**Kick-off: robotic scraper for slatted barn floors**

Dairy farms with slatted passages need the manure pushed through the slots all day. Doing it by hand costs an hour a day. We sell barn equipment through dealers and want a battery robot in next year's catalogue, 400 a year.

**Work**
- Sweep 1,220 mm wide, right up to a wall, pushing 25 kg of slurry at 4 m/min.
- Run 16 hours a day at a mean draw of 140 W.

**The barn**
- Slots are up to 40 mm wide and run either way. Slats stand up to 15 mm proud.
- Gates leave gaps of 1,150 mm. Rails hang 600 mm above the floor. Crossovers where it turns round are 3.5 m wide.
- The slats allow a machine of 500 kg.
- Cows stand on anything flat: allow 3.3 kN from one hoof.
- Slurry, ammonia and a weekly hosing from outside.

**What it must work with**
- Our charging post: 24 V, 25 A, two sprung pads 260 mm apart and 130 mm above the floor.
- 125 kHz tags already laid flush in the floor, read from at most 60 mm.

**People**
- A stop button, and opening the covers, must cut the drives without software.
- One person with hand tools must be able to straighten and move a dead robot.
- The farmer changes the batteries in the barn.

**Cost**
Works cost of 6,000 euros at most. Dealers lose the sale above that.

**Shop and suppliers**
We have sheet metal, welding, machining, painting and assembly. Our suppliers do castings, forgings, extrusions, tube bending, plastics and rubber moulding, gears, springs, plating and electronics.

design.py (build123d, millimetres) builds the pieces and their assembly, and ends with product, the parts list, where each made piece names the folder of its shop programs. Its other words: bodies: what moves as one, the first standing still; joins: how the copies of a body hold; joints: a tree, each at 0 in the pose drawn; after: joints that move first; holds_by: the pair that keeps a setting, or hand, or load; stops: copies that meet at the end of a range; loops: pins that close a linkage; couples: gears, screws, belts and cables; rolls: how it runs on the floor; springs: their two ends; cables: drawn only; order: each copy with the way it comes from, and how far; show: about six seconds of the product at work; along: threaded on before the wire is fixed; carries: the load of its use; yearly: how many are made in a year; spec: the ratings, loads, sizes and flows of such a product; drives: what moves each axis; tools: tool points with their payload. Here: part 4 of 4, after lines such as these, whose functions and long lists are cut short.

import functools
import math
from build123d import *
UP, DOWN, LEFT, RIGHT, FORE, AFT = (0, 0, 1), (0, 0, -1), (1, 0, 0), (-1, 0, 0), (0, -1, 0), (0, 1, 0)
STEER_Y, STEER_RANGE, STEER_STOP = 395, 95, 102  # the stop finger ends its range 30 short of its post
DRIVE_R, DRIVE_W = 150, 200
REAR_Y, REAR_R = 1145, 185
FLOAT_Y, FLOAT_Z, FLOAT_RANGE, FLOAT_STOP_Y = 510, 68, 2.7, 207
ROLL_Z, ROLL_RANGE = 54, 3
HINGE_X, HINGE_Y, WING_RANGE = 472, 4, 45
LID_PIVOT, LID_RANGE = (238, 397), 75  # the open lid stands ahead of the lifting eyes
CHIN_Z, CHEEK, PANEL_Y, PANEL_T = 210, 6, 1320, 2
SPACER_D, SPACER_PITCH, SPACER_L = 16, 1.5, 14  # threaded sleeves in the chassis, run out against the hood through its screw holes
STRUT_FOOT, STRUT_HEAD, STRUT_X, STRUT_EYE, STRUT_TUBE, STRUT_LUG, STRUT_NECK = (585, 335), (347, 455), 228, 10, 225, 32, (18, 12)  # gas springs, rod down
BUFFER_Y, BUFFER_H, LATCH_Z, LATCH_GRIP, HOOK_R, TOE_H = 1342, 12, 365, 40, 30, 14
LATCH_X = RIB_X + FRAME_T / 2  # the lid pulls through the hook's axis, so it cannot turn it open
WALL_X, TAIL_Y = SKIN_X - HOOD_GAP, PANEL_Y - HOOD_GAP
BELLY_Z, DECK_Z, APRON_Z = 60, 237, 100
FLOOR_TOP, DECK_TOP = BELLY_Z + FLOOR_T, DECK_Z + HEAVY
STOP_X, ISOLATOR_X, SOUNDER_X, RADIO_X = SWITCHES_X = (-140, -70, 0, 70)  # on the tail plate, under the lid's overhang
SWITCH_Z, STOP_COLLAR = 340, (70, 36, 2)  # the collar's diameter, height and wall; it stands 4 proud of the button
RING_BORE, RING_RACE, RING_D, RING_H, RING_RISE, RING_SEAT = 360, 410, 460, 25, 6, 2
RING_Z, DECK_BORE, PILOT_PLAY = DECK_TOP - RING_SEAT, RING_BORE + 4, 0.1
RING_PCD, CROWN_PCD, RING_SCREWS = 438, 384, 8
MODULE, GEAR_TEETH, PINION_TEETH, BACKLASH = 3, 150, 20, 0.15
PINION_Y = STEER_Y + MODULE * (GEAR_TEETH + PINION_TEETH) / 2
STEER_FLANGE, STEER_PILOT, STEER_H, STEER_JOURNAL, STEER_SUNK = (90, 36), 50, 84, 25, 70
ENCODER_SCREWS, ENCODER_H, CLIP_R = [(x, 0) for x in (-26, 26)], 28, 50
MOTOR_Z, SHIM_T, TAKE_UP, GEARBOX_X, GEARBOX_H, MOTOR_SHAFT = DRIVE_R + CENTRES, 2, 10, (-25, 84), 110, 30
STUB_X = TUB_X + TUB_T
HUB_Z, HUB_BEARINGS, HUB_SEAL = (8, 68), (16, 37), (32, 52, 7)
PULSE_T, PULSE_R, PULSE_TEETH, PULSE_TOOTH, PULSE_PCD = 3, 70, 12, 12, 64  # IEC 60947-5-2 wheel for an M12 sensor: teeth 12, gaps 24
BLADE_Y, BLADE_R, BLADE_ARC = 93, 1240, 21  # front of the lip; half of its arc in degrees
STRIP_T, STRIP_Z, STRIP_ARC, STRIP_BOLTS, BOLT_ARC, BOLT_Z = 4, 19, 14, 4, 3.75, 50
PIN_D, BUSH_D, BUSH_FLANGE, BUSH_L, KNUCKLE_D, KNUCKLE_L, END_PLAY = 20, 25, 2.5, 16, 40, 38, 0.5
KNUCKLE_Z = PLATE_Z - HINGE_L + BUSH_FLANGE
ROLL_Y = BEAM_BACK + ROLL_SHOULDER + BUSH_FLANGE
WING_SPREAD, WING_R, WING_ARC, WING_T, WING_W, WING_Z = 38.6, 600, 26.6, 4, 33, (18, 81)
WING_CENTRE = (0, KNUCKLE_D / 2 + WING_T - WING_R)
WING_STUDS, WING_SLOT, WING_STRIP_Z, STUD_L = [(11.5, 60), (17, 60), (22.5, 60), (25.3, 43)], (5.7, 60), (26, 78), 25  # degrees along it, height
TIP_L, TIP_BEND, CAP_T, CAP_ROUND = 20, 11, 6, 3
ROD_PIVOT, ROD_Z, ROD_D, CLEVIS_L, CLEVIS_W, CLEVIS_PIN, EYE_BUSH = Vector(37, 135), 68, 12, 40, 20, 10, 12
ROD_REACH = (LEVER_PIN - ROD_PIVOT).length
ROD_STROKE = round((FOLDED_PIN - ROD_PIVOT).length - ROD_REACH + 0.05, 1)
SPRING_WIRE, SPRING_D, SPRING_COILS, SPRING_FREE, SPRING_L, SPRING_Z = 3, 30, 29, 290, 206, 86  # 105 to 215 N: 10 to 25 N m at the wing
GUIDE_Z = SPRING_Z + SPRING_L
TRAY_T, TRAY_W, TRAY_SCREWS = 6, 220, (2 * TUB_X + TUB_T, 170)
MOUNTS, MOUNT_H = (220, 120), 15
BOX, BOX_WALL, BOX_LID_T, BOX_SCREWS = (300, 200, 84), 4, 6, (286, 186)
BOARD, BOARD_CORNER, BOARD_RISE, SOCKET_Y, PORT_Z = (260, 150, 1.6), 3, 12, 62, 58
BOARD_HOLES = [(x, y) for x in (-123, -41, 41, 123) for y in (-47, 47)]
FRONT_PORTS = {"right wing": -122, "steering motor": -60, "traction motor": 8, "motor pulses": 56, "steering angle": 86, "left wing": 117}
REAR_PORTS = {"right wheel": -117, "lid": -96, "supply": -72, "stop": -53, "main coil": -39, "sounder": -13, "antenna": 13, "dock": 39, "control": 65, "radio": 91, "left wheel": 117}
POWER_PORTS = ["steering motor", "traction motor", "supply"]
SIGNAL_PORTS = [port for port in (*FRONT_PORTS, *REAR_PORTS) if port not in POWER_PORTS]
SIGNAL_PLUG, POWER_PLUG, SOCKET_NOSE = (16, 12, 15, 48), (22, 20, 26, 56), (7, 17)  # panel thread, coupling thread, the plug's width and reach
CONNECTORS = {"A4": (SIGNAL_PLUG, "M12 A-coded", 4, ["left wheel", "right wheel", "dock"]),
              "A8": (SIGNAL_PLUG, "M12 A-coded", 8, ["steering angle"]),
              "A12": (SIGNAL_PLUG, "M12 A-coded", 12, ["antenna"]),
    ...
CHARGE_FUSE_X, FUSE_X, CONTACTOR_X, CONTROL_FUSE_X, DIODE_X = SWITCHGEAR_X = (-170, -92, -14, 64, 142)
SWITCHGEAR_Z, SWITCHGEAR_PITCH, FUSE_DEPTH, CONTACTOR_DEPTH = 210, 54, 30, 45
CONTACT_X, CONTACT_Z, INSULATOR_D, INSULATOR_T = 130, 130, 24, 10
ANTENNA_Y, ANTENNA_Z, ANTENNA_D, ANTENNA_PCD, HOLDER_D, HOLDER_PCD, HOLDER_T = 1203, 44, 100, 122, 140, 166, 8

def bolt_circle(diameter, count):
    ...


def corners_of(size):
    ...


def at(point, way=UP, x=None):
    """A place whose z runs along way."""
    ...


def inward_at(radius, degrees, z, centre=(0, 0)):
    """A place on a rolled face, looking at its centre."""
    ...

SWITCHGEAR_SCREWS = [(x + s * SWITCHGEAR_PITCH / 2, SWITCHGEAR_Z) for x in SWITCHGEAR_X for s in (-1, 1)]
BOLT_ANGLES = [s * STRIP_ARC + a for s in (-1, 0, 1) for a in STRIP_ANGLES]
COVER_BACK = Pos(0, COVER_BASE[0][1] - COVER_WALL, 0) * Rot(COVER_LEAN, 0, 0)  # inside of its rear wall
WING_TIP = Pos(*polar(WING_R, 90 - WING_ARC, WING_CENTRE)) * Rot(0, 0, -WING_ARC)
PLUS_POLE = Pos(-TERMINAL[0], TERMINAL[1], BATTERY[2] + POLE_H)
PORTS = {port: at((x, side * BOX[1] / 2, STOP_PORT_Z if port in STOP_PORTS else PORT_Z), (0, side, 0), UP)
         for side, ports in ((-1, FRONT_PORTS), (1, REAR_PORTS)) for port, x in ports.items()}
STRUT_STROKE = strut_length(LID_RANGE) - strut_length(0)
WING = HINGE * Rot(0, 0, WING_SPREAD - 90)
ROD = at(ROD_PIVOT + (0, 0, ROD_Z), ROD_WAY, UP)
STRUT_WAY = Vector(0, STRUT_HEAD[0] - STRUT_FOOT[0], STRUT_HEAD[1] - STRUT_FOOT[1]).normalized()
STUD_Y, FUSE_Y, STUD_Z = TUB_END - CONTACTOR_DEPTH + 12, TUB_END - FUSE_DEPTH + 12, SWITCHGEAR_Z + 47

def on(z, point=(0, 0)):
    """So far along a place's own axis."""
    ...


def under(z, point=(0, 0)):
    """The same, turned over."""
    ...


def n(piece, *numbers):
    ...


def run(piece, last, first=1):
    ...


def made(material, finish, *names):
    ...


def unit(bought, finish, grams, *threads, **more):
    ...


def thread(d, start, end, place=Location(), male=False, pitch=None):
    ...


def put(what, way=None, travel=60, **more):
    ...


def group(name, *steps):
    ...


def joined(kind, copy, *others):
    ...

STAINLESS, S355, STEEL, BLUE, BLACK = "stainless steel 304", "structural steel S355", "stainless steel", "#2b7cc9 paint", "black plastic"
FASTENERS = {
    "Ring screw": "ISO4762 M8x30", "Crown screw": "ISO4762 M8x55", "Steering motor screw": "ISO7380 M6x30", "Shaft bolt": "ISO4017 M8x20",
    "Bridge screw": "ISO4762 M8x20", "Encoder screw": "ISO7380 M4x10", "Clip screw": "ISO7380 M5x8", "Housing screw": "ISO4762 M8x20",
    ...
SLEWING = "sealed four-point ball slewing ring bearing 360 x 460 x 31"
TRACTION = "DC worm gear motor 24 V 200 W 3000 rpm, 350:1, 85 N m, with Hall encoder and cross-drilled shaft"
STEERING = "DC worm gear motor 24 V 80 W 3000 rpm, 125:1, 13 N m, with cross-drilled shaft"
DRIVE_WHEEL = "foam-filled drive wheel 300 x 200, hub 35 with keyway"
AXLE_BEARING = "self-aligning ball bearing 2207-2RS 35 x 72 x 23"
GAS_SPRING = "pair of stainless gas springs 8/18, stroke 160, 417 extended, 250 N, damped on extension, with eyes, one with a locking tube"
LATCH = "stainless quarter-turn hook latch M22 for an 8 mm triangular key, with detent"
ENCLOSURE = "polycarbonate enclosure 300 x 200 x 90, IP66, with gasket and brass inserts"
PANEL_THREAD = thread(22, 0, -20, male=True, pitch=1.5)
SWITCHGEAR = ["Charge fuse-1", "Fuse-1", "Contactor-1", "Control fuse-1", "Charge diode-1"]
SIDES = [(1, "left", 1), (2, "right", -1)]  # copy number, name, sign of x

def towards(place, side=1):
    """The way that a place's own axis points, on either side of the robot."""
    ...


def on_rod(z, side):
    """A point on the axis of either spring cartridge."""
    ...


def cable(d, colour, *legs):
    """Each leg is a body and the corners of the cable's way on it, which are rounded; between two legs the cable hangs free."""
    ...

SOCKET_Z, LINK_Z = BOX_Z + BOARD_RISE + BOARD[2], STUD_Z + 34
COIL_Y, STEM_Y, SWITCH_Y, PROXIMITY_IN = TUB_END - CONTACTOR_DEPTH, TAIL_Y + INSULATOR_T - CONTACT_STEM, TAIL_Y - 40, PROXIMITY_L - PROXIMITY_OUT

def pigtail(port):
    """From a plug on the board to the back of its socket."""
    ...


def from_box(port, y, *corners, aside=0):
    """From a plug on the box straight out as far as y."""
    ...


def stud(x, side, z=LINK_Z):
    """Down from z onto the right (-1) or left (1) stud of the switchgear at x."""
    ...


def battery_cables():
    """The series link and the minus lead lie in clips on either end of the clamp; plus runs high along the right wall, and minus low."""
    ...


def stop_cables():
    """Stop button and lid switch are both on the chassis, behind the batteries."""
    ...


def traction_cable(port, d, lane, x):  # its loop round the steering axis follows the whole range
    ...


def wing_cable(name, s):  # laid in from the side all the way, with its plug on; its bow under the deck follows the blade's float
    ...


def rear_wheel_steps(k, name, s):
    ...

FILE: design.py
def wing_steps(k, name, s):
    studs = [(4 * k - 3 + i, towards(WING * inward_at(WING_R, a, z, WING_CENTRE), s)) for i, (a, z) in enumerate(WING_STUDS)]
    middle = towards(WING * inward_at(WING_R, 18, 0, WING_CENTRE), s)
    out, inward = towards(ROD, s), towards(ROD * under(0), s)
    return [
        group(f"{name} rod", put(n("Spring rod", k)), put(n("Spring collar", k), inward, 160), put(n("Rod magnet", k), inward), put(n("Rod nut", k), inward)),
        group(f"{name} cartridge", put(n("Spring tube", k)), put(n("Tube plug", k), inward), put(n("Clevis", k + 2), inward), put(f"@{name} rod", out, 300), put(n("Wing spring", k), out, 300),
              *(put(n(piece, k), out) for piece in ("Rod bush", "Tube circlip", "Rod wiper", "Clevis"))),
        put(f"@{name} cartridge", path=[[32 * v for v in out], [0, 0, -100]]), put(n("Clevis pin", k + 2), DOWN), put(n("Clevis clip", k + 2), AFT),
        group(f"{name} wing", put(n("Wing plate", k)), *(put(n("Wing stud", i), way) for i, way in studs),
              put(n("Knuckle", k), UP), put(n("Wing lever", k), AFT), put(f"{name.title()} wing cap-1", UP),
              put(n("Pivot bush", 2 * k - 1), DOWN), put(n("Pivot bush", 2 * k), UP), put(n("Eye bush", k), UP),
              put(f"{name.title()} wing lip-1", middle), put(f"{name.title()} wing strip-1", middle), put(n("Tip washer", k), studs[-1][1]), *(put(n("Strip nut", i), way) for i, way in studs)),
        put(f"@{name} wing", turn={"at": [s * HINGE_X, HINGE_Y, 0], "axis": [0, 0, -s], "angle": 20}, path=[[0, 0, -120]]),
        put(n("Hinge screw", k), UP, 80), put(n("Hinge nut", k), DOWN), put(n("Clevis pin", k), DOWN), put(n("Clevis clip", k), AFT)]


def axle_end_steps(k, name, s):
    out = (s, 0, 0)
    return [group(f"{name} housing", put(n("Bearing housing", k)), put(n("Axle seal", k), (-s, 0, 0)), put(n("Axle bearing outer", k) + n("Axle bearing inner", k), out),
                  *[put("Bearing circlip-1", out)] * (s > 0)),
            put(f"@{name} housing", out), put(n("End washer", k), out), put(n("Axle screw", k), out), put(n("Axle cap", k), out)]


def strut_steps(k, name, s):
    out, inward, foot, head = (s, 0, 0), (-s, 0, 0), k, k + 2
    round_rib = [[s * 18, 0, 0], [0, 0, -35], [-s * 70, 0, 0], [0, 0, -400]]
    return [group(f"{name} strut", put(n("Strut tube", k) + n("Strut rod", k) + n("Locking tube") * (s > 0)), put(n("Strut pivot", foot), out), put(n("Strut pivot", head), inward)),
            put(f"@{name} strut", DOWN, 400), put(n("Pivot washer", foot + 2), inward), put(n("Strut bolt", foot), inward), put(n("Pivot nut", foot + 2), out, 20),
            put(n("Strut bolt", head), inward), put(n("Pivot washer", head + 2), path=round_rib), put(n("Pivot nut", head + 2), path=round_rib)]


def port_copy(piece, port):
    """The name of a port's socket, nut or plug."""
    kind, ports = ("Power", POWER_PORTS) if port in POWER_PORTS else ("Signal", SIGNAL_PORTS)
    code, alike = next((code, alike) for code, (*_, alike) in CONNECTORS.items() if port in alike)
    return f"{kind} nut-{ports.index(port) + 1}" if piece == "nut" else f"{kind} {piece} {code}-{alike.index(port) + 1}"


def port_steps(piece, side):
    """The sockets, nuts or plugs of both walls of the box, from outside (1) or inside (-1)."""
    return [put([port_copy(piece, port) for port in wall], (0, side * way, 0)) for way, wall in ((-1, FRONT_PORTS), (1, REAR_PORTS))]


def connectors(kind, size, grams):
    """The panel sockets of one size with their pigtails and nuts, and the plugs on the leads."""
    (panel, coupling, _, _), (neck, nose) = size, SOCKET_NOSE
    pieces = {f"{kind} nut": unit(f"panel nut M{panel} x 1.5", "nickel", grams // 4, thread(panel, 0, 3.5, pitch=1.5))}
    for code, (shell, coding, poles, _) in CONNECTORS.items():
        if shell == size:
            pieces[f"{kind} socket {code}"] = unit(f"keyed panel socket with pigtail, {coding}, {poles} poles, IP67", "nickel", grams,
                                                   thread(panel, -BOX_WALL, neck, male=True, pitch=1.5), thread(coupling, neck, nose, male=True, pitch=1))
            pieces[f"{kind} plug {code}"] = unit(f"keyed cable plug, {coding}, {poles} poles, IP67", BLACK, grams, thread(coupling, neck + 2, nose, pitch=1))
    return pieces


product = {
    "name": "Robotic manure scraper for slatted barn floors",
    "yearly": 400,
    "pieces": {
        **made(S355, BLUE, "Floor", "Side wall", "Tub wall", "Front plate", "Bulkhead", "Step plate", "Tail plate", "Deck", "Battery stop",
               "Fork crown", "Fork leg", "Chain case rim", "Chain case wall", "Wheel shroud", "Stop finger", "Battery clamp"),
        **made(STAINLESS, STEEL, "Nose", "Lid", "Left side skin", "Right side skin", "Rear panel", "Hood rail", "Lid rib", "Cable bridge", "Motor shim", "Guard arch", "Guard cheek",
               "Shaft washer", "End washer", "Short sleeve", "Long sleeve", "Hub spacer", "Blade arm", "Yoke bar", "Arm pin", "Knuckle", "Top plate", "Blade beam",
               "Blade strip", "Roll post", "Rod lug", "Spring rod", "Wing spring", "Cover tab", "Hinge pin", "Wing plate", "Left wing cap", "Right wing cap", "Wing lever",
               "Left wing strip", "Right wing strip", "Wing stop", "Guard back", "Gear guard top", "Gear guard skirt", "Slot cover",
               "Hinge nut", "Thrust tab", "Spring tube", "Tube plug", "Flank brace", "Chain case cover"),
        **made("steel C45", "blackened steel", "Steering gear", "Pinion"),
        **made("steel C45", "zinc steel", "Drive axle", "Stub axle"),
        **made(S355, "zinc steel", "Bearing housing", "Rear hub", "Pulse disc", "Stop post"),
        **made("cast iron", "#7d5a52 paint", "Rear wheel"),
        **made("rubber NR", "grey rubber", "Rear tyre"),
        **made("rubber NR", "dark grey rubber", "Blade lip", "Left wing lip", "Right wing lip"),
        **made("rubber EPDM", "black rubber", "Battery mat"),
        **made("foam", "black rubber", "Battery pad"),
        **made("acetal (POM)", BLACK, "Pivot bush", "Rod bush", "Slide pad", "Spring collar", "Insulator", "Antenna holder"),
        **made("HDPE", "#4b4e52 plastic", "Blade cover"),
        **made("phosphor bronze", "bronze", "Lid pivot", "Strut pivot"),
        **made("brass C360", "nickel", "Charge contact"),
        **made("FR4", "green plastic", "Controller board"),
        **made(STAINLESS, STEEL, "Roll knuckle"),
        **made("acetal (POM)", BLACK, "Roll bush"),
        **{name: {"bought": size, "material": STAINLESS, "finish": STEEL} for name, size in FASTENERS.items()},
        "Slewing outer ring": unit(SLEWING, "steel", 6100),
        "Slewing inner ring": unit(SLEWING, "steel", 6100, *(thread(8, RING_H + RING_RISE, RING_RISE, Pos(*p)) for p in bolt_circle(CROWN_PCD, RING_SCREWS))),
        "Steering motor": unit(STEERING, "dark grey paint", 3000, *(thread(6, 0, -14, Pos(*p)) for p in corners_of(STEER_FLANGE)), *(thread(4, 0, 10, on(-STEER_H, p)) for p in ENCODER_SCREWS)),
        "Steering shaft": unit(STEERING, "steel", 500, thread(8, 0, 14, on(-STEER_SUNK))),
        "Traction motor": unit(TRACTION, "dark grey paint", 7500),
        "Traction shaft": unit(TRACTION, "steel", 600),
        "Steering pin": unit("grooved clevis pin 10 x 34, hardened stainless", STEEL, 23, material="stainless steel 420"),
        "Pinion cap": unit("snap-in dome cap for a 50 mm hole", "yellow plastic", 11, material="HDPE"),
        "Drive pin": unit("headless pin 10 x 60 with two grooves, hardened stainless", STEEL, 36, material="stainless steel 420"),
        "Axle key": unit("parallel key DIN 6885 A 10 x 8 x 180", "steel", 112),
        "Steering encoder": unit("multi-turn absolute magnetic encoder, analogue output over 4.5 turns, 5 V, IP67", BLACK, 70),
        "Steering magnet": unit("magnet carrier screw M8", STEEL, 14, thread(8, 0, -10, male=True)),
        "Cable clip": unit("nylon twin cable saddle 22 x 9", BLACK, 2, material="PA6"),
        "Axle bearing outer": unit(AXLE_BEARING, "steel", 280),
        "Axle bearing inner": unit(AXLE_BEARING, "steel", 130),
        "Bearing circlip": unit("circlip DIN 472 72 x 2.5", "blackened steel", 20, material="spring steel", flexible=True),
        "Hub bearing outer": {"bought": "BEARING 6205"},
        "Hub bearing inner": {"bought": "BEARING 6205"},
        "Axle seal": unit("cassette shaft seal 50 x 65 x 8", "black rubber", 25, material="rubber NBR"),
        "Hub seal": unit("shaft seal 32 x 52 x 7", "black rubber", 16, material="rubber NBR"),
        "Case seal": unit("V-ring seal 50", "black rubber", 5, material="rubber NBR"),
        "Axle cap": unit("bore sealing cap 72 x 7", "black rubber", 35, material="rubber NBR"),
        "Hub cap": unit("bore sealing cap 52 x 7", "black rubber", 20, material="rubber NBR"),
        "Drive rim": unit(DRIVE_WHEEL, "grey paint", 6600),
        "Drive tyre": unit(DRIVE_WHEEL, "black rubber", 8000, material="rubber NR"),
        "Wheel sprocket": unit("sprocket 12B-1, 24 teeth, bore 35 with keyway", "blackened steel", 1600),
        "Motor sprocket": unit("sprocket 12B-1, 12 teeth, bore 30, hub cross-drilled 10", "blackened steel", 560),
        "Chain": unit("roller chain ISO 606 12B-1, 42 links with connecting link", "steel", 930),
        "Proximity sensor": unit("inductive proximity sensor M12 x 1, flush, range 2 mm, 24 V, NPN open collector, normally open, IP67", "nickel", 30, thread(12, 0, 45, male=True, pitch=1)),
        **dict.fromkeys(("Lip washer", "Tip washer"), unit("large washer ISO 7093 M8", STEEL, 6, material=STAINLESS)),
        "Wide washer": unit("large washer ISO 7093 M6", STEEL, 3, material=STAINLESS),
        "Wing stud": unit("weld stud ISO 13918 M8 x 25", STEEL, 10, thread(8, 2, STUD_L, male=True), material=STAINLESS),
        "Rod magnet": unit("plastic-cased ring magnet 28 x 10 x 6", BLACK, 18),
        "Rod wiper": unit("double-lip rod wiper 12 x 20 x 5", "black rubber", 2, material="rubber NBR"),
        "Tube circlip": unit("stainless circlip DIN 472 32 x 1.2", STEEL, 2, material="stainless spring steel 301", flexible=True),
        "Clevis": unit("clevis DIN 71752 G10 x 20", STEEL, 72, thread(10, 20, CLEVIS_L - 3, at((0, 0, 0), RIGHT)), material=STAINLESS),
        "Eye bush": unit("wrapped bronze bush with PTFE lining, ISO 3547 10 x 12 x 8", "bronze", 2, material="phosphor bronze"),
        "Clevis pin": unit("grooved clevis pin 10 x 24, hardened stainless", STEEL, 17, material="stainless steel 420"),

        "Wing sensor": unit("linear Hall position sensor 120 mm, 5 V, IP67", BLACK, 80),
        "Strut tube": unit(GAS_SPRING, STEEL, 190),
        "Strut rod": unit(GAS_SPRING, "chrome", 130),
        "Locking tube": unit(GAS_SPRING, STEEL, 100),
        "Lid buffer": unit("rubber buffer 20 x 12 with M6 stud", "black rubber", 10, thread(6, 0, -12, male=True)),
        "Latch body": unit(LATCH, STEEL, 110, thread(22, 0, 4 - LATCH_GRIP - PANEL_T, male=True, pitch=1.5)),
        "Latch knob": unit(LATCH, STEEL, 42),
        "Latch tongue": unit(LATCH, STEEL, 27),
        "Stop button": unit("latching emergency stop button 22 mm, 24 V 6 A, IP67", "red plastic", 60, PANEL_THREAD),
        "Stop collar": unit("protective collar 70 x 36 for a 40 mm mushroom head", "yellow paint", 140, material=STAINLESS),
        "Lid switch": unit("coded magnetic safety switch with spacer, 24 V 1 A, on within 8 mm, IP67", "red plastic", 40),
        "Lid magnet": unit("plastic-cased coded magnet 36 x 26 x 13", "red plastic", 25),
        "Isolator": unit("battery isolator switch 24 V 100 A, IP67", "red plastic", 120, PANEL_THREAD),
        "Sounder": unit("flashing warning buzzer 22 mm, 24 V 1 W, IP67", "yellow plastic", 30, PANEL_THREAD),
        "Radio": unit("radio modem with puck antenna 5 V, IP67", BLACK, 70, PANEL_THREAD),
        "Panel nut": unit("panel nut M22 x 1.5", STEEL, 10, thread(22, 0, 5, pitch=1.5)),
        "Battery": unit("sealed lead gel battery 12 V 130 Ah, 410 x 180 x 240, with a strap handle on each end", "grey plastic", 39000, thread(8, 0, -12, PLUS_POLE)),
        "Pole fuse": unit("MRBF fuse holder with 60 A 58 V cube fuse, breaks 5 kA", BLACK, 70),
        "Bolt cap": unit("insulating cap for an M8 hexagon head", "red rubber", 4, material="rubber EPDM"),
        "Rubber mount": unit("rubber mount 20 x 15, M6 stud and M6 socket", "black rubber", 16, thread(6, 0, -TRAY_T, male=True), thread(6, MOUNT_H, MOUNT_H - 8)),
        "Control box": unit(ENCLOSURE, "light grey plastic", 680, *(thread(4, BOX[2], BOX[2] - 9, Pos(*p)) for p in corners_of(BOX_SCREWS)),
                            *(thread(4, BOARD_RISE, BOARD_RISE - 9, Pos(*p)) for p in BOARD_HOLES)),
        "Box lid": unit(ENCLOSURE, "light grey plastic", 270),
        "Tag reader": unit("potted 125 kHz floor transponder reader with coil, 24 V 1 W, IP67", BLACK, 550),
        **connectors("Signal", SIGNAL_PLUG, 16),
        **connectors("Power", POWER_PLUG, 40),
        "Contactor": unit("DC contactor 80 A, coil 24 V 5 W", BLACK, 220),
        "Fuse": unit("fuse holder with 40 A 32 V strip fuse", BLACK, 80),
        "Control fuse": unit("fuse holder with 3 A 32 V fuse", BLACK, 80),
        "Charge fuse": unit("fuse holder with 40 A 32 V strip fuse", BLACK, 80),
        "Charge diode": unit("potted Schottky diode module 60 A 100 V with insulated base", BLACK, 120),
        "Stud boot": unit("terminal boot for an M6 stud", "black rubber", 2, material="rubber EPDM"),
        "Pole boot": unit("terminal boot for a battery pole", "black rubber", 6, material="rubber EPDM"),
        "Contact boot": unit("terminal boot for an M10 stud", "black rubber", 10, material="rubber EPDM"),
        "Seam seal": unit("self-adhesive lip seal strip 30 x 3, 660 long", "black rubber", 70, material="rubber EPDM"),  # drawn as squeezed
        "Hood spacer": unit("slotted threaded sleeve M16 x 1.5 / M6 x 14 with locking patch", STEEL, 18,
                            thread(SPACER_D, 0, -SPACER_L, male=True, pitch=SPACER_PITCH), thread(6, 0, -SPACER_L), material=STAINLESS),
        "Hood washer": unit("thick washer DIN 7349 M6", STEEL, 5, material=STAINLESS),
        "Eye bolt": unit("lifting eye bolt DIN 580 M12", STEEL, 180, thread(12, 0, -20.5, male=True), material=STAINLESS),
        "Stub washer": unit("thick washer DIN 7349 M20", STEEL, 74, material=STAINLESS),
        "Sensor nut": unit("thin nut ISO 8675 M12 x 1", STEEL, 8, thread(12, 0, 6, pitch=1), material=STAINLESS),
        "Sealing washer": unit("stainless washer M6 x 19 with bonded EPDM face", STEEL, 3, material=STAINLESS),  # drawn as squeezed
        "Cable lug": unit("tinned ring lug M10", "nickel", 4, material="copper"),
        "Cover sleeve": unit("spacer sleeve 6.2 x 9 x 3", STEEL, 0.8, material=STAINLESS),
        "Guard spacer": unit("spacer sleeve 6.4 x 12 x 58", STEEL, 37, material=STAINLESS),
        "Lead clip": unit("nylon P-clip for 5 mm cable", BLACK, 1, material="PA6"),
        "Main clip": unit("nylon P-clip for 7 mm cable", BLACK, 1, material="PA6"),
        "Lead grommet": unit("slit slide-in grommet for 5 mm cable", "black rubber", 1, material="rubber EPDM"),
    },
    "bodies": {
        "chassis": ["Floor-1"],
        "fork": ["Slewing inner ring-1", "Steering gear-1", *run("Crown screw", RING_SCREWS), "Fork crown-1", *run("Fork leg", 2), "Chain case rim-1", "Chain case wall-1",
                 "Stop finger-1", *run("Bearing housing", 2), *run("Housing screw", 8), *run("Axle bearing outer", 2), *run("Axle seal", 2), *run("Axle cap", 2),
                 "Chain-1", "Motor shim-1", "Traction motor-1", *run("Foot screw", 4), "Guard arch-1", "Guard cheek-1", "Guard back-1", *run("Guard screw", 2),
                 "Wheel shroud-1", "Chain case cover-1", *run("Case screw", 2), "Bearing circlip-1"],
        "pinion": ["Steering shaft-1", "Steering magnet-1", "Pinion-1", "Steering pin-1", "Steering pin clip-1"],
        "drive wheel": ["Drive axle-1", "Axle key-1", "Drive rim-1", "Drive tyre-1", *run("Short sleeve", 2), "Long sleeve-1", "Case seal-1", "Wheel sprocket-1",
                        *run("Axle bearing inner", 2), *run("End washer", 2), *run("Axle screw", 2)],
        "motor sprocket": ["Traction shaft-1", "Motor sprocket-1", "Drive pin-1", *run("Drive pin clip", 2)],
        **{f"{name} wheel": [f"{piece}-{k}" for piece in ("Rear hub", "Rear wheel", "Rear tyre", "Hub seal", "Hub cap", "Pulse disc")] + n("Hub bearing outer", 2 * k - 1, 2 * k)
           + run("Disc screw", 3 * k, 3 * k - 2) + run("Wheel bolt", 4 * k, 4 * k - 3) for k, name, s in SIDES},
        "yoke": ["Yoke bar-1", *run("Blade arm", 2), "Roll knuckle-1", *run("Roll bush", 2), *run("Slide pad", 2),
                 *run("Arm pin", 4), *run("Arm bolt", 4), *run("Arm washer", 4), *run("Arm nut", 4)],
        "blade": ["Top plate-1", "Blade beam-1", "Blade lip-1", *run("Blade strip", 3), *run("Lip washer", 12), *run("Lip screw", 12), "Roll post-1", "Shaft washer-3",
                  "Shaft bolt-3", *run("Rod lug", 2), *n("Eye bush", 3, 4), *run("Thrust tab", 2), *run("Hinge nut", 2), *run("Wing sensor", 2), *run("Sensor screw", 4),
                  *run("Lead grommet", 2), *n("Lead clip", 7, 8), *n("Lead clip screw", 7, 8),
                  "Blade cover-1", *run("Cover tab", 2), *run("Cover sleeve", 2), *run("Wide washer", 2), *run("Cover screw", 2), *run("Hinge pin", 2), *run("Wing stop", 2), *run("Hinge screw", 2)],
        **{f"{name} wing": [f"{piece}-{k}" for piece in ("Wing plate", "Wing lever", "Eye bush", "Knuckle", "Tip washer")] + n("Pivot bush", 2 * k - 1, 2 * k)
           + [f"{name.title()} wing {piece}-1" for piece in ("cap", "lip", "strip")] + run("Wing stud", 4 * k, 4 * k - 3) + run("Strip nut", 4 * k, 4 * k - 3) for k, name, s in SIDES},
        **{f"{name} cartridge": [f"{piece}-{k}" for piece in ("Spring tube", "Tube plug", "Rod bush", "Rod wiper", "Tube circlip", "Wing spring")]
           + [f"{piece}-{k + 2}" for piece in ("Clevis", "Clevis pin", "Clevis clip")] for k, name, s in SIDES},
        **{f"{name} rod": [f"{piece}-{k}" for piece in ("Spring rod", "Spring collar", "Rod magnet", "Rod nut", "Clevis", "Clevis pin", "Clevis clip")] for k, name, s in SIDES},
        "lid": ["Lid-1", *run("Lid rib", 2), *n("Strut pivot", 3, 4), *n("Strut bolt", 3, 4), *n("Pivot washer", 5, 6), *n("Pivot nut", 5, 6), "Lid magnet-1", *run("Magnet screw", 2)],
        **{f"{name} strut tube": n("Strut tube", k) for k, name, s in SIDES},
        **{f"{name} strut rod": n("Strut rod", k) + n("Locking tube") * (s > 0) for k, name, s in SIDES},
        "latch": ["Latch knob-1", "Latch tongue-1"],
    },
    "joins": [
        # Chassis and fork: MAG fillet welds
        *joined("weld", "Floor-1", "Bulkhead-1", "Tail plate-1", *run("Tub wall", 2), *run("Battery stop", 2)),
        *joined("weld", "Deck-1", "Bulkhead-1", "Front plate-1"),
        *(j for k in (1, 2) for j in joined("weld", f"Tub wall-{k}", "Bulkhead-1", "Tail plate-1", f"Step plate-{k}")
          + joined("weld", f"Side wall-{k}", "Deck-1", "Bulkhead-1", "Front plate-1", f"Step plate-{k}")),
        *joined("weld", "Fork crown-1", *run("Fork leg", 2), "Wheel shroud-1", "Stop finger-1"),
        ["Chain case rim-1", "Chain case wall-1", "weld"],
        # Guards, hood, yoke, blade and wings: TIG welds, the cover tabs on their front only; the studs are drawn-arc welded
        *joined("weld", "Guard arch-1", "Guard cheek-1", "Guard back-1"),
        *([f"Gear guard top-{k}", f"Gear guard skirt-{k}", "weld"] for k in (1, 2)),
        *joined("weld", "Nose-1", *run("Hood rail", 2)),
        *joined("weld", "Rear panel-1", *run("Hood rail", 2), *run("Flank brace", 2)),
        *(j for k, name, s in SIDES for j in joined("weld", f"{name.title()} side skin-1", "Nose-1", "Rear panel-1", f"Hood rail-{k}", f"Flank brace-{k}")),
        *joined("weld", "Lid-1", *run("Lid rib", 2)),
        *joined("weld", "Yoke bar-1", *run("Blade arm", 2), "Roll knuckle-1"),
        *joined("weld", "Top plate-1", "Blade beam-1", *run("Hinge pin", 2), *run("Thrust tab", 2), *run("Wing stop", 2), *run("Cover tab", 2)),
        *joined("weld", "Blade beam-1", "Roll post-1", *run("Rod lug", 2)),
        *([f"Spring tube-{k}", f"Tube plug-{k}", "weld"] for k in (1, 2)),
        *(j for k, name, s in SIDES for j in joined("weld", f"Knuckle-{k}", f"Wing plate-{k}", f"{name.title()} wing cap-1", f"Wing lever-{k}")
          + joined("weld", f"Wing plate-{k}", f"{name.title()} wing cap-1", *run("Wing stud", 4 * k, 4 * k - 3))),
        # Bushes, seals and caps
        *(j for k in (1, 2) for j in joined("press", f"Knuckle-{k}", *n("Pivot bush", 2 * k - 1, 2 * k))),
        *joined("press", "Roll knuckle-1", *run("Roll bush", 2)),
        *(j for k in (1, 2) for j in joined("press", f"Rod bush-{k}", f"Spring tube-{k}", f"Rod wiper-{k}")),
        *([bush, eye, "press"] for bush, eye in zip(run("Eye bush", 4), run("Wing lever", 2) + run("Rod lug", 2))),
        *(j for k in (1, 2) for j in [[f"Pivot bush-{k + 4}", f"Side wall-{k}", "press"], [f"Slide pad-{k}", "Yoke bar-1", "press"], [f"Rear tyre-{k}", f"Rear wheel-{k}", "overmould"]]
          + joined("press", f"Bearing housing-{k}", f"Axle seal-{k}", f"Axle cap-{k}")
          + joined("press", f"Rear hub-{k}", *n("Hub bearing outer", 2 * k - 1, 2 * k), f"Hub seal-{k}", f"Hub cap-{k}")),
        *joined("snap", "Pinion cap-1", *run("Gear guard top", 2)),
        ["Battery mat-1", "Floor-1", "glue"], *joined("glue", "Battery clamp-1", *run("Battery pad", 2)), ["Seam seal-1", "Nose-1", "glue"],
        # The boots are stretched over their terminals
        *(j for k, gear in enumerate(SWITCHGEAR, 1) for j in joined("press", gear, *n("Stud boot", 2 * k - 1, 2 * k))),
        *([a, b, "press"] for k in (1, 2) for a, b in ((f"Pole fuse-{k}", f"Pole boot-{2 * k - 1}"), (f"Battery-{k}", f"Pole boot-{2 * k}"),
                                                       (f"Pole bolt-{k}", f"Bolt cap-{k}"), (f"Contact boot-{k}", f"Contact washer-{k}"))),
        ["Case seal-1", "Short sleeve-1", "press"],  # the V-ring is stretched on; like all seals it is drawn as fitted
        # Screws in tapped steel are set with thread locker, for which no join is listed
    ],
    "joints": [
        {"name": "steer", "type": "hinge", "on": "chassis", "moves": "fork", "at": [0, STEER_Y, RING_Z + 15], "axis": UP, "range": [-STEER_RANGE, STEER_RANGE]},
        {"name": "pinion", "type": "hinge", "on": "chassis", "moves": "pinion", "at": [0, PINION_Y, DECK_Z], "axis": UP},
        {"name": "drive", "type": "hinge", "on": "fork", "moves": "drive wheel", "at": [0, STEER_Y, DRIVE_R], "axis": LEFT},
        {"name": "motor sprocket", "type": "hinge", "on": "fork", "moves": "motor sprocket", "at": [GEARBOX_X[1], STEER_Y, MOTOR_Z], "axis": LEFT},
        *({"name": f"{name} wheel", "type": "hinge", "on": "chassis", "moves": f"{name} wheel", "at": [s * (STUB_X + HUB_BEARINGS[1]), REAR_Y, REAR_R], "axis": LEFT} for k, name, s in SIDES),
        # The blade lies on the floor by its weight, and drops or tips only where the floor falls away
        {"name": "float", "type": "hinge", "on": "chassis", "moves": "yoke", "at": [0, FLOAT_Y, FLOAT_Z], "axis": RIGHT, "range": [-FLOAT_RANGE, FLOAT_RANGE], "holds_by": "load"},
        {"name": "blade roll", "type": "hinge", "on": "yoke", "moves": "blade", "at": [0, ROLL_Y + KNUCKLE_L / 2, ROLL_Z], "axis": AFT, "range": [-ROLL_RANGE, ROLL_RANGE], "holds_by": "load", "after": {"float": FLOAT_RANGE}},
        *({"name": f"{name} wing", "type": "hinge", "on": "blade", "moves": f"{name} wing", "at": [s * HINGE_X, HINGE_Y, KNUCKLE_Z + KNUCKLE_L / 2], "axis": [0, 0, -s], "range": [0, WING_RANGE]} for k, name, s in SIDES),
        *({"name": f"{name} cartridge", "type": "hinge", "on": "blade", "moves": f"{name} cartridge", "at": on_rod(0, s), "axis": [0, 0, s]} for k, name, s in SIDES),
        *({"name": f"{name} rod", "type": "slide", "on": f"{name} cartridge", "moves": f"{name} rod", "at": on_rod(GUIDE_Z, s), "axis": towards(ROD, s), "range": [0, ROD_STROKE]} for k, name, s in SIDES),
        {"name": "latch", "type": "hinge", "on": "chassis", "moves": "latch", "at": [LATCH_X, PANEL_Y, LATCH_Z], "axis": FORE, "range": [0, 90], "holds_by": ["Latch body-1", "Latch knob-1"]},
        {"name": "lid", "type": "hinge", "on": "chassis", "moves": "lid", "at": [0, *LID_PIVOT], "axis": LEFT, "range": [0, LID_RANGE], "after": {"latch": 90}, "holds_by": ["Strut tube-1", "Strut rod-1"]},
        *({"name": f"{name} strut swing", "type": "hinge", "on": "chassis", "moves": f"{name} strut rod", "at": [s * STRUT_X, *STRUT_FOOT], "axis": RIGHT} for k, name, s in SIDES),
        *({"name": f"{name} strut", "type": "slide", "on": f"{name} strut rod", "moves": f"{name} strut tube", "at": [s * STRUT_X, *STRUT_FOOT], "axis": list(STRUT_WAY), "range": [0, STRUT_STROKE]} for k, name, s in SIDES),
    ],
    "loops": [
        *({"between": [f"{name} rod", f"{name} wing"], "at": on_rod(ROD_REACH, s), "axis": UP} for k, name, s in SIDES),
        *({"between": [f"{name} strut tube", "lid"], "at": [s * STRUT_X, *STRUT_HEAD], "axis": LEFT} for k, name, s in SIDES),
    ],
    "stops": [
        *({"joint": "float", "at": s * FLOAT_RANGE, "between": ["Arm pin-2", "Side wall-1"]} for s in (-1, 1)),
        *({"joint": "blade roll", "at": s * ROLL_RANGE, "between": ["Top plate-1", "Yoke bar-1"]} for s in (-1, 1)),
        *({"joint": f"{name} wing", "at": 0, "between": [f"Wing lever-{k}", f"Wing stop-{k}"]} for k, name, s in SIDES),
        *({"joint": f"{name} wing", "at": WING_RANGE, "between": [f"Spring collar-{k}", f"Rod bush-{k}"]} for k, name, s in SIDES),
        *({"joint": f"{name} rod", "at": ROD_STROKE, "between": [f"Spring collar-{k}", f"Rod bush-{k}"]} for k, name, s in SIDES),
        {"joint": "lid", "at": 0, "between": ["Lid rib-1", "Lid buffer-1"]},
        {"joint": "lid", "at": LID_RANGE, "between": ["Strut rod-1", "Strut tube-1"]},
    ],
    "couples": [
        {"follows": "pinion", "drive": "steer", "ratio": -GEAR_TEETH / PINION_TEETH, "between": ["Pinion-1", "Steering gear-1"]},
        {"follows": "motor sprocket", "drive": "drive", "between": ["Motor sprocket-1", "Wheel sprocket-1"], "belt": "Chain-1"},
    ],
    "springs": [{"copy": f"Wing spring-{k}", "from": [f"{name} rod", on_rod(SPRING_Z, s)], "to": [f"{name} cartridge", on_rod(GUIDE_Z, s)]} for k, name, s in SIDES],
    "rolls": {"along": FORE, "wheels": [["drive", "Drive tyre-1"], ["left wheel", "Rear tyre-1"], ["right wheel", "Rear tyre-2"]], "driven_by": "drive"},
    # Traction: 700:1 in all, 4.3 rpm and 4 m a minute. Steering: 940:1 in all. Both worms run at about 40% and lock themselves;
    # a dead robot is wound straight by its pinion with the cap off and the steering pin drawn, and rolls once the drive pin under the chain guard is pushed out.
    # The encoder keeps its zero if the free shaft is run to straight ahead before the steering pin goes back.
    "drives": [
        {"joint": "drive", "by": ["Traction motor-1", "Traction shaft-1"], "rated": 160, "peak": 200, "speed": 25.7, "brake": False},
        {"joint": "steer", "by": ["Steering motor-1", "Steering shaft-1"], "rated": 92, "peak": 120, "speed": 19, "brake": False},
    ],
    "tools": [{"on": "Blade beam-1", "at": [0, BLADE_Y, BOLT_Z], "payload_kg": 25}],
    "carries": [{"on": ["Blade beam-1"], "newtons": 470, "way": AFT}],  # 25 kg of slurry and the blade's own drag
    # Rails:  battery 24 V: two 12 V 130 Ah in series, 10 mm2, a 60 A fuse on each plus pole; the dock charges it at 25 A through a diode and a 40 A fuse
    #         motor 24 V: through the 40 A fuse, the isolator and the contactor to J1, 4 mm2; the bridges' comparators hold it to 21 A
    #         control 24 V, 0.7 A: from the isolator through a 3 A fuse to J5; logic 5 V, 0.5 A
    #         run 24 V: from the control rail through the stop button on J6 and the lid switch on J17; it feeds the contactor's coil on J4, the 12 V of the gate drivers and the precharge
    # Loads:  traction motor 11 A, 45 A stalled, limited to 15 A: bridge Q1 to Q4, 20 A fuse, J2, 2 x 2.5 mm2; its Hall pulses: J8
    #         steering motor 4.5 A, 17 A stalled, limited to 6 A: bridge Q5 to Q8, 7.5 A fuse, J3, 2 x 1 mm2; steering encoder: J9
    #         sounder: J7; wing sensors: J10 J11; wheel sensors: J12 J13; dock sensor: J14; tag reader: J15; radio: J16
    "cables": [
        *map(pigtail, PORTS),
        *battery_cables(),
        cable(7, "red", ("chassis", (ISOLATOR_X - 5, SWITCH_Y, SWITCH_Z), (ISOLATOR_X - 5, 1238, SWITCH_Z), (ISOLATOR_X - 5, 1238, LINK_Z), *stud(FUSE_X, 1))),  # fuse to isolator
        cable(7, "red", ("chassis", (ISOLATOR_X + 5, SWITCH_Y, SWITCH_Z), (ISOLATOR_X + 5, 1225, SWITCH_Z), (CONTACTOR_X - 11, 1225, 310), *stud(CONTACTOR_X, -1, 310))),  # isolator to contactor
        cable(6, "red", from_box("supply", 1120, (CONTACTOR_X + 11, 1215, 310), *stud(CONTACTOR_X, 1, 310), aside=3.5)),
        cable(6, "black", from_box("supply", 1150, (-76, 1150, CONTACT_Z), (-CONTACT_X, 1220, CONTACT_Z), (-CONTACT_X, STEM_Y, CONTACT_Z), aside=-3.5)),
        cable(7, "red", ("chassis", (CONTACT_X, STEM_Y, CONTACT_Z), (CONTACT_X, 1232, CONTACT_Z), (DIODE_X + 11, 1232, LINK_Z), *stud(DIODE_X, 1))),  # charging plus
        cable(7, "red", ("chassis", *stud(DIODE_X, -1)[::-1], (DIODE_X - 11, 1220, LINK_Z), (CHARGE_FUSE_X - 11, 1220, LINK_Z), *stud(CHARGE_FUSE_X, -1))),  # diode to charge fuse
        cable(7, "red", ("chassis", *stud(CHARGE_FUSE_X, 1)[::-1], *stud(FUSE_X, -1))),  # and on to the battery's side of the main fuse
        cable(3, "red", ("chassis", *stud(CONTACTOR_X, -1, 278)[::-1], (CONTACTOR_X + 11, FUSE_Y + 8, 278), *stud(CONTROL_FUSE_X, -1, 278))),  # to the control fuse
        cable(5, "red", from_box("control", 1180, (CONTROL_FUSE_X + 11, 1240, 310), *stud(CONTROL_FUSE_X, 1, 310))),
        cable(5, "grey", from_box("main coil", 1130, (CONTACTOR_X, 1130, SWITCHGEAR_Z), (CONTACTOR_X, COIL_Y, SWITCHGEAR_Z))),
        cable(5, "grey", from_box("antenna", ANTENNA_Y, (REAR_PORTS["antenna"], ANTENNA_Y, FLOOR_TOP + HOLDER_T + 5))),
        cable(5, "grey", from_box("sounder", 1190, (SOUNDER_X, 1245, SWITCH_Z), (SOUNDER_X, SWITCH_Y, SWITCH_Z))),
        cable(5, "grey", from_box("dock", 1170, (REAR_PORTS["dock"], 1170, CONTACT_Z), (0, 1245, CONTACT_Z), (0, TAIL_Y - PROXIMITY_IN, CONTACT_Z))),
        cable(5, "grey", from_box("radio", 1200, (RADIO_X, 1265, SWITCH_Z), (RADIO_X, TAIL_Y - 20, SWITCH_Z))),
        *(cable(5, "grey", from_box(f"{name} wheel", REAR_Y, (s * 117, REAR_Y, REAR_R + PULSE_R), (s * (STUB_X - PROXIMITY_IN), REAR_Y, REAR_R + PULSE_R))) for k, name, s in SIDES),
        cable(6, "black", from_box("steering motor", 702, (-60, 702, 300), (-205, 702, 240), (-205, 702, DECK_Z - 48), (-205, PINION_Y, DECK_Z - 48), (-180, PINION_Y, DECK_Z - 48))),
        traction_cable("traction motor", 8, 5, -90),
        traction_cable("motor pulses", 5, -5, -110),
        cable(5, "grey", from_box("steering angle", 702, (86, 702, DECK_Z - STEER_H - 16), (0, 702, DECK_Z - STEER_H - 16), (0, PINION_Y + 19, DECK_Z - STEER_H - 16))),
        *(wing_cable(name, s) for k, name, s in SIDES),
        *stop_cables(),
    ],
    "order": [
        # Chassis
        put("Floor-1"), put(run("Battery stop", 2), UP), put("Bulkhead-1", FORE), put(run("Tub wall", 2), UP, 300), put("Tail plate-1", AFT), put(run("Step plate", 2), UP, 300),
        put("Deck-1", UP, 150), put("Front plate-1", DOWN), put("Side wall-1", LEFT), put("Side wall-2", RIGHT),
        # Once it is milled and painted
        put("Pivot bush-5", LEFT), put("Pivot bush-6", RIGHT), put(run("Eye bolt", 2), UP), put(run("Stop post", 2), UP), put(run("Post screw", 2), UP, 100),
        *(step for side in SIDES for step in rear_wheel_steps(*side)),
        # Steering and fork
        group("steering motor", put(["Steering motor-1", "Steering shaft-1"]), put("Steering magnet-1", DOWN), put("Steering encoder-1", DOWN), put(run("Encoder screw", 2), DOWN)),
        put("@steering motor", path=[[0, 0, -6], [0, 120, 0], [0, 0, 300]]), put("Slot cover-1", UP, 100), put(run("Steering motor screw", 4), UP),
        put(["Slewing outer ring-1", "Slewing inner ring-1"], UP, 150), put(run("Ring screw", RING_SCREWS), UP), put("Steering gear-1", UP, 120),
        put("Pinion-1", UP, 80), put(run("Guard spacer", 4), UP),
        *(step for k, name, s in SIDES for step in (group(f"{name} gear guard", put(n("Gear guard skirt", k)), put(n("Gear guard top", k), UP)), put(f"@{name} gear guard", UP, 150))),
        put(run("Gear guard screw", 4), UP, 100), put("Steering pin-1", LEFT), put("Steering pin clip-1", UP), put("Pinion cap-1", UP),
        put(run("Lead clip", 4), UP), put(run("Lead clip screw", 4), UP), put(n("Lead clip", 5, 6), FORE), put(n("Lead clip screw", 5, 6), FORE),
        group("fork", put("Fork crown-1"), put(run("Fork leg", 2), DOWN), put("Wheel shroud-1", DOWN, 280), put("Stop finger-1", UP)),
        put("@fork", UP, 420), put(run("Crown screw", RING_SCREWS), UP),
        # The wheel set is stacked on its axle on the bench, and goes into the dropouts of the raised chassis from below
        group("case", put("Chain case wall-1"), put("Chain case rim-1", LEFT)),
        group("wheel set", put("Drive axle-1"), put("Axle key-1", UP), put(["Drive rim-1", "Drive tyre-1"], RIGHT, 280), put("Long sleeve-1", RIGHT, 80),
              *(put(piece, LEFT, 80) for piece in ("Short sleeve-1", "Case seal-1", "@case", "Wheel sprocket-1", "Short sleeve-2")),
              *(step for side in SIDES for step in axle_end_steps(*side))),
        put("@wheel set", DOWN, 300), put(run("Housing screw", 4), LEFT), put(run("Housing screw", 8, 5), RIGHT),
        # The free wheel winds the chain in; it is joined slack, before the shim lifts the motor
        group("traction", put(["Traction motor-1", "Traction shaft-1"]), put("Motor sprocket-1", LEFT), put("Drive pin-1", UP, 80), put(run("Drive pin clip", 2), AFT)),
        put("@traction", UP, 120), put("Chain-1", in_place="threaded"), put("Motor shim-1", path=[[-120, 0, 0], [0, 0, 9], [0, 130, 0], [0, 0, 150]]), put(run("Foot screw", 4), UP),
        put("Chain case cover-1", LEFT), put(run("Case screw", 2), LEFT),
        group("guard", put("Guard arch-1"), put("Guard cheek-1", LEFT), put("Guard back-1", RIGHT)), put("@guard", UP, 140), put(run("Guard screw", 2), UP),
        group("bridge", put("Cable bridge-1"), put("Cable clip-1", UP), put("Clip screw-1", UP)), put("@bridge", UP, 220), put(run("Bridge screw", 2), UP),
        # Blade, wings and yoke
        group("blade", put("Blade beam-1"), put("Roll post-1", AFT), put(run("Rod lug", 2), AFT), put("Top plate-1", UP), put(run("Hinge pin", 2), DOWN), put(run("Cover tab", 2), UP),
              put(run("Thrust tab", 2), DOWN), put(run("Wing stop", 2), DOWN), put(n("Eye bush", 3, 4), DOWN),
              *(step for side in SIDES for step in wing_steps(*side)), put("Blade lip-1", FORE, 400),
              *(put(n("Blade strip", k + 2), towards(inward_at(BLADE_R, k * STRIP_ARC, 0))) for k in (-1, 0, 1)),
              *(put(n(piece, k + 1), towards(inward_at(BLADE_R, a, 0))) for k, a in enumerate(BOLT_ANGLES) for piece in ("Lip washer", "Lip screw")),
              put(run("Wing sensor", 2), UP), put(run("Sensor screw", 4), UP), put(run("Lead grommet", 2), UP),
              put(n("Lead clip", 7, 8), UP), put(n("Lead clip screw", 7, 8), UP), put("Blade cover-1", UP),
              *(put(run(piece, 2), towards(COVER_BACK * at((0, 0, 0), AFT))) for piece in ("Cover sleeve", "Wide washer", "Cover screw")),
              group("yoke", put("Yoke bar-1"), put("Roll knuckle-1", FORE), put("Blade arm-1", LEFT), put("Blade arm-2", RIGHT),
                    put("Roll bush-1", FORE), put("Roll bush-2", AFT), put(run("Slide pad", 2), FORE)),
              put("@yoke", AFT, 80), put("Shaft washer-3", AFT), put("Shaft bolt-3", AFT)),
        put(n("Arm pin", 1), LEFT), put(n("Arm pin", 3), RIGHT), put("@blade", FORE, 450), put(n("Arm bolt", 1, 2), LEFT), put(n("Arm bolt", 3, 4), RIGHT),
        put("Arm pin-2", RIGHT), put("Arm pin-4", LEFT),
        put(n("Arm washer", 1, 2), RIGHT, 30), put(n("Arm washer", 3, 4), LEFT, 30), put(n("Arm nut", 1, 2), RIGHT, 30), put(n("Arm nut", 3, 4), LEFT, 30),
        # Electrics
        put("Antenna holder-1", UP, 300), put(run("Wide washer", 6, 3), UP), put(run("Holder screw", 4), UP), put("Tag reader-1", UP, 300), put(run("Reader screw", 3), UP),
        put(n("Insulator", 1, 3), AFT), put(n("Insulator", 2, 4), FORE), put(run("Charge contact", 2), AFT, 80), put(run("Contact washer", 2), FORE), put(run("Contact nut", 2), FORE),
        put(run("Cable lug", 2), FORE), put(run("Lug nut", 2), FORE), put(run("Contact boot", 2), FORE), put("Proximity sensor-3", FORE), put("Sensor nut-3", FORE),
        put(SWITCHGEAR, FORE), put(run("Switchgear screw", len(SWITCHGEAR_SCREWS)), FORE), put(run("Stud boot", 2 * len(SWITCHGEAR)), UP),
        put("Stop collar-1", AFT), put(["Stop button-1", "Isolator-1", "Sounder-1", "Radio-1"], AFT, 80), put(run("Panel nut", 5, 2), FORE),
        put("Lid switch-1", LEFT), put(run("Interlock screw", 2), LEFT), put(n("Main clip", 5, 6), LEFT), put(n("Main clip screw", 5, 6), LEFT),
        # Hood
        group("hood", put("Nose-1"), put(run("Hood rail", 2), AFT, 250), put("Rear panel-1", AFT), put(run("Flank brace", 2), FORE), put("Left side skin-1", LEFT, 100), put("Right side skin-1", RIGHT, 100),
              put("Seam seal-1", path=[[0, 40, 0], [0, 0, 100]]), put(run("Lid buffer", 2), UP), put(run("Buffer nut", 2), DOWN, 20),
              group("lid", put("Lid-1"), put(run("Lid rib", 2), DOWN, 220), put("Lid pivot-1", LEFT), put("Lid pivot-2", RIGHT),
                    put("Lid magnet-1", LEFT), put(run("Magnet screw", 2), LEFT)),
              put("@lid", turn={"at": [0, *LID_PIVOT], "axis": LEFT, "angle": 20}, path=[[0, 90, 0], [0, 0, 300]]),
              *(step for k, name, s in SIDES for step in (put(n("Pivot washer", k), (-s, 0, 0)), put(n("Lid bolt", k), (-s, 0, 0)), put(n("Pivot nut", k), path=[[s * 15, 0, 0], [0, 0, -300]]))),
              *(step for side in SIDES for step in strut_steps(*side)),
              put(["Latch body-1", "Latch knob-1"], AFT, 80), put("Panel nut-1", FORE), put("Latch tongue-1", path=[[0, -5, 0], [-60, 0, 0], [0, 0, -200]])),
        # Batteries and control box
        put("Battery mat-1", UP, 300), put(run("Battery", 2), UP, 320), *(put(run(piece, 2), UP) for piece in ("Pole fuse", "Pole bolt", "Bolt cap")), put(run("Pole boot", 4), UP),
        group("box", put("Battery clamp-1"), put(run("Battery pad", 2), DOWN), put(run("Rubber mount", 4), UP), put("Control box-1", UP),
              put(run("Sealing washer", 4), UP, 100), put(run("Mount screw", 4), UP, 100), put("Controller board-1", UP, 100), put(run("Board screw", len(BOARD_HOLES)), UP, 100),
              *port_steps("socket", -1), *port_steps("nut", 1), put("Box lid-1", UP), put(run("Box screw", 4), UP)),
        put("@box", UP, 150), put(run("Clamp screw", 4), UP), put(run("Main clip", 4), UP), put(run("Main clip screw", 4), UP), *port_steps("plug", 1),
        # The spacers go in flush; once the hood stands on its legs, a screwdriver through its holes runs them out against it
        *(put(n("Hood spacer", 2 * k - 1, 2 * k), way) for k, way in enumerate((LEFT, RIGHT, AFT), 1)), put("@hood", UP, 450),
        *(put(n(piece, 2 * k - 1, 2 * k), way) for k, way in enumerate((LEFT, RIGHT, AFT), 1) for piece in ("Hood washer", "Hood screw")),
    ],
    "show": [
        {"move": {"drive": 120}, "seconds": 1.2, "steady": True},
        {"move": {"drive": 200, "left wing": 40, "steer": -15}, "seconds": 0.8, "steady": True},
        {"move": {"drive": 280, "left wing": 0, "right wing": 40, "steer": 15}, "seconds": 0.8, "steady": True},
        {"move": {"drive": 330, "right wing": 0, "steer": 0, "float": 2.5, "blade roll": 1.5}, "seconds": 0.5, "steady": True},
        {"move": {"drive": 380, "float": 0, "blade roll": 0}, "seconds": 0.5, "steady": True},
        {"move": {"steer": -90}, "seconds": 0.4},
        {"move": {"steer": 90}, "seconds": 0.6},
        {"move": {"latch": 90}, "seconds": 0.3},
        {"move": {"lid": LID_RANGE}, "seconds": 0.9},
        {"move": {"steer": 0}, "seconds": 1},
    ],
    "spec": {"size": [1220, None, 540], "grams": 450000, "volts": 24, "watts": 140, "run_hours": 16,
             "loads": [{"on": "Wing plate-1", "newtons": 1300, "way": AFT, "at": list((WING * WING_TIP * Pos(TIP_L, -WING_W / 2, BOLT_Z)).position)}]},  # stalled on a wing's tip, the tyre slipping
}
